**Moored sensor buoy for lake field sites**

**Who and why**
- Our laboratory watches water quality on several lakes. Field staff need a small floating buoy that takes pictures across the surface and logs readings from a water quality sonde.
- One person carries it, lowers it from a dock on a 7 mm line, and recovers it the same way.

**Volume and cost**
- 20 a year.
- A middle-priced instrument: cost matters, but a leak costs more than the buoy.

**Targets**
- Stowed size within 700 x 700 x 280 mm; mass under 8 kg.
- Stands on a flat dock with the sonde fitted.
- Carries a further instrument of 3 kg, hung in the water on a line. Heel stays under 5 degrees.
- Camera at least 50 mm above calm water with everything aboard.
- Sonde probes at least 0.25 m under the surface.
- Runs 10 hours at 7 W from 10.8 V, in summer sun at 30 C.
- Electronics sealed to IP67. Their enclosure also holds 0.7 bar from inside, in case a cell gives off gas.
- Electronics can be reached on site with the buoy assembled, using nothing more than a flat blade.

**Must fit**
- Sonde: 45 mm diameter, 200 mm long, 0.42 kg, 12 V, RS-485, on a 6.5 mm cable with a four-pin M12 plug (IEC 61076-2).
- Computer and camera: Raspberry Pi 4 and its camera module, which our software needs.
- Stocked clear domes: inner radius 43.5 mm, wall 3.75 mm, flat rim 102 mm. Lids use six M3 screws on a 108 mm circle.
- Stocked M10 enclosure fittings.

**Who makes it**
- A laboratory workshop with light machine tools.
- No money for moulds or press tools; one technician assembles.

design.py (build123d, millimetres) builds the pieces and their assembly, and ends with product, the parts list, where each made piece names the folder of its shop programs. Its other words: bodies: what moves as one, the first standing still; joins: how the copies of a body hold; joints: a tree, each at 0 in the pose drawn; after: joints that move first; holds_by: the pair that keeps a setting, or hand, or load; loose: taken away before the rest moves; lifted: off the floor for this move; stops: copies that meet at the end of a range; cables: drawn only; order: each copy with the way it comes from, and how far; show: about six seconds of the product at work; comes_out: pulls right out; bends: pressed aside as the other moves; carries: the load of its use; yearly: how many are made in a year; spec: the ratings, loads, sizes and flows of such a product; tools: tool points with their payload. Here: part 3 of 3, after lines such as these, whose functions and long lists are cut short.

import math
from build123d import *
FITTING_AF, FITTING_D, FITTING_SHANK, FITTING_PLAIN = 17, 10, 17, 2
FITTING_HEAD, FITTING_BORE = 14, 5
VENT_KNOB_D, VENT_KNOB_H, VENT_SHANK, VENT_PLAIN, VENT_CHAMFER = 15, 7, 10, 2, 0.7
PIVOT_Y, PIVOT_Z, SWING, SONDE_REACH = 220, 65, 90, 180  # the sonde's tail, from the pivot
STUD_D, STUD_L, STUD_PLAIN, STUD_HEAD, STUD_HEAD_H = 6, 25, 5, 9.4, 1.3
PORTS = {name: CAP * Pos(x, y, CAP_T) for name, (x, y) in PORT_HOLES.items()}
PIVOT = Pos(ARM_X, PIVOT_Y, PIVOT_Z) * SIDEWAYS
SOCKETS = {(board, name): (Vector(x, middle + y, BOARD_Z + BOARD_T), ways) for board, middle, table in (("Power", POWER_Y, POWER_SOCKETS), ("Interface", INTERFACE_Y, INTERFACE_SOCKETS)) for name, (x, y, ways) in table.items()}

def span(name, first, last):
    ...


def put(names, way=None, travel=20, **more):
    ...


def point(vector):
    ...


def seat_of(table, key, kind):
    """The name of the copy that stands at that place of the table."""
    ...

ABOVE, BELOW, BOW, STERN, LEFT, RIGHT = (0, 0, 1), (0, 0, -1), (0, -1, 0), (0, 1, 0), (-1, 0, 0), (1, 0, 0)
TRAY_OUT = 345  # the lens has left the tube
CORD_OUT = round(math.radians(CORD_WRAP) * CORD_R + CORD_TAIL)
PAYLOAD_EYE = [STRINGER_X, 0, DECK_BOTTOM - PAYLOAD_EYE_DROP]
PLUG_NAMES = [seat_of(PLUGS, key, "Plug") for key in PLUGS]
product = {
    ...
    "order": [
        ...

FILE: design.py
        {"group": "arm", "steps": [
            put("Sonde arm-1"), put("Clamp stud-1", LEFT, 30), put("@hanger 1", RIGHT), put("@hanger 2", RIGHT), put(span("Washer M4", 9, 12), LEFT), put(span("Deck screw", 9, 12), LEFT),
            put("Sonde-1", BOW, 120), put(span("Washer M4", 13, 14), BELOW), put(span("Clamp screw", 1, 2), BELOW, 25),
            put(span("Washer M4", 15, 16), ABOVE, 10), put(span("Lock nut M4", 1, 2), ABOVE, 10)]},
        put("@arm", turn={"at": point(PIVOT.position), "axis": RIGHT, "angle": SWING}, path=[[-STUD_L, 0, 0], [0, 0, -80]]),  # it goes on hanging down
        put("Wide washer-11", LEFT, 10), put("Pivot bolt-1", LEFT, 30),
        put(span("Wide washer", 12, 13), RIGHT), put(["Lock nut M6-9", "Wing nut-1"], RIGHT),
        {"group": "bow end", "steps": [
            put("Flange-1"), put("Key pin-1", BOW), put(span("Radial seal", 1, 2), in_place="opened"), put("Face seal-1", BOW),
            put("Dome-1", BOW), put("Dome ring-1", BOW, 55), put(span("Socket screw M3x12", 1, 6), BOW)]},
        {"group": "cap", "steps": [
            put("End cap-1"), put([*span("Port seal", 1, 3), "Sonde socket seal-1", "Charge socket seal-1"], STERN),
            put(["Sonde socket-1", "Charge socket-1", "Vent-1", "Relief valve-1"], STERN, 25), put(["Main switch-1", "Switch knob-1"], STERN),
            put([*span("Port nut", 1, 3), "Sonde socket nut-1", "Charge socket nut-1"], BOW)]},
        *[{"group": f"{board} board", "steps": [put(f"{board} board-1"), put([seat_of(SOCKETS, key, "Socket") for key in SOCKETS if key[0] == board], ABOVE)]} for board in ("Power", "Interface")],
        {"group": "fan", "steps": [
            put("Fan bracket-1"), put(span("Insert M3", 3, 4), BELOW), put(span("Insert M3", 5, 6), ABOVE), put(["Fan-1", "Fan rotor-1"], ABOVE), put(span("Fan screw", 1, 2), ABOVE)]},
        {"group": "loaded tray", "steps": [
            put("Tray-1"), put(span("Standoff", 1, 12), ABOVE), put(span("Board screw", 1, 12), BELOW),
            put("Battery pad-1", BELOW), put("Battery-1", BELOW), put("Desiccant-1", BELOW), put(span("Battery cup", 1, 2), BELOW, 30),
            put(span("Socket screw M3x12", 13, 16), ABOVE), put(span("Lock nut M3", 1, 4), BELOW),
            put("Computer-1", ABOVE), put("@Interface board", ABOVE), put("@Power board", ABOVE), put(span("Board screw", 13, 24), ABOVE),
            put("Heat sink-1", ABOVE), put("Memory card-1", BOW, 15), put("@fan", ABOVE), put(span("Socket screw M3x8", 7, 8), BELOW)]},
        {"group": "camera", "steps": [
            put("Camera mount-1"), put(span("Insert M3", 1, 2), STERN), put(span("Insert M2", 1, 2), BOW), put("Bulkhead-1", STERN), put(span("Socket screw M3x8", 5, 6), STERN),
            put(span("Camera spacer", 1, 2), BOW), put(["Camera-1", "Lens-1"], BOW), put(span("Camera screw", 1, 2), BOW)]},
        {"group": "stern end", "steps": [
            put("Flange-2"), put("Key pin-2", STERN), put(span("Radial seal", 3, 4), in_place="opened"), put("Face seal-2", STERN),
            put("@cap", STERN), put(span("Socket screw M3x12", 7, 12), STERN), put("Bulkhead-2", BOW), put(span("Tie rod", 1, 4), BOW),
            put("@loaded tray", BOW, 260), put("@camera", BOW), put(span("Socket screw M3x8", 1, 4), BOW),
            put("Ribbon-1", in_place="threaded"), put([*PLUG_NAMES, "Header plug-1"], ABOVE, 10)]},
        {"group": "housing", "steps": [
            put("Tube-1"), put("@stern end", STERN, TRAY_OUT), put("@bow end", BOW, 60), put(span("Locking cord", 1, 2), in_place="threaded"),
            put("Vent seal-1", STERN), put(["Vent plug-1", "Charge cap-1"], STERN), put(span("Liner", 1, 2), in_place="wound")]},
        put("@housing", ABOVE, 60),
        put(span("Strap", 1, 2), ABOVE, 130),
        put(span("Wide washer", 1, 4), ABOVE), put(span("Strap bolt", 1, 4), ABOVE, 30),
        put(span("Wide washer", 5, 8), BELOW), put(span("Lock nut M6", 5, 8), BELOW),
        put("Sonde plug-1", STERN), put("Cable tie-1", in_place="tied"), put("Mooring knot-1", in_place="tied"),
        *[put([f"Hull-{n}", f"Inflation valve-{n}"], way, 170) for n, way in ((1, LEFT), (2, RIGHT))],  # with soapy water in the eyes
        put(span("Pipe collar", 1, 2), LEFT, 50), put(span("Pipe collar", 3, 4), RIGHT, 50),
        put(span("Washer M4", 17, 20), ABOVE), put(span("Collar screw", 1, 4), ABOVE, 50),
        put(span("Washer M4", 21, 24), BELOW), put(span("Lock nut M4", 3, 6), BELOW),
    ],
    "show": [
        {"move": {"main switch": 90, "vent": 1440}, "seconds": 0.4},
        {"move": {"stern cord": CORD_OUT}, "seconds": 0.4},
        {"move": {"tray": 180, "left hull": 90, "right hull": 63}, "seconds": 1},
        {"move": {"tray": 0, "left hull": 0, "right hull": 0}, "seconds": 1},
        {"move": {"stern cord": 0}, "seconds": 0.4},
        {"move": {"vent": 0, "main switch": 0, "wing nut": 180}, "seconds": 0.4},
        {"move": {"sonde arm": SWING}, "seconds": 1.2},
        {"move": {"wing nut": 0}, "seconds": 0.3},
        {"light": True, "seconds": 0.4},
        {"move": {"fan": 2160}, "seconds": 1, "steady": True},
    ],
    "tools": [{"on": "Stringer-2", "at": PAYLOAD_EYE, "payload_kg": 3}],  # it hangs in the water on a line from either eye, beside the arm's swing
    "carries": [{"on": ["Deck-1"], "newtons": 30}],
    "spec": {
        "grams": 6200,  # an estimate: 5.7 kg for the platform, and 0.5 kg for the sonde with its hangers
        "volts": 10.8, "watts": 7, "run_hours": 10, "ip": 67,  # the fan runs only in the heat, and then takes 0.8 W more
        "loads": [{"in": "Hull-1", "bar": 0.2}, {"in": "Tube-1", "bar": 0.7}, {"on": "Stringer-2", "newtons": 30, "way": BELOW, "at": PAYLOAD_EYE}],
        "flows": [{"of": "air", "bar": 0.34, "in": point((PORTS["vent"] * Pos(0, 0, 1 - FITTING_SHANK)).position), "out": point((PORTS["vent"] * Pos(0, 0, FITTING_HEAD + VENT_KNOB_H + VENT_SHANK + 2)).position),
                   "open": {"vent": 360 * VENT_SHANK}, "shut": {"vent": 0}, "bore": 1}],
    },
}
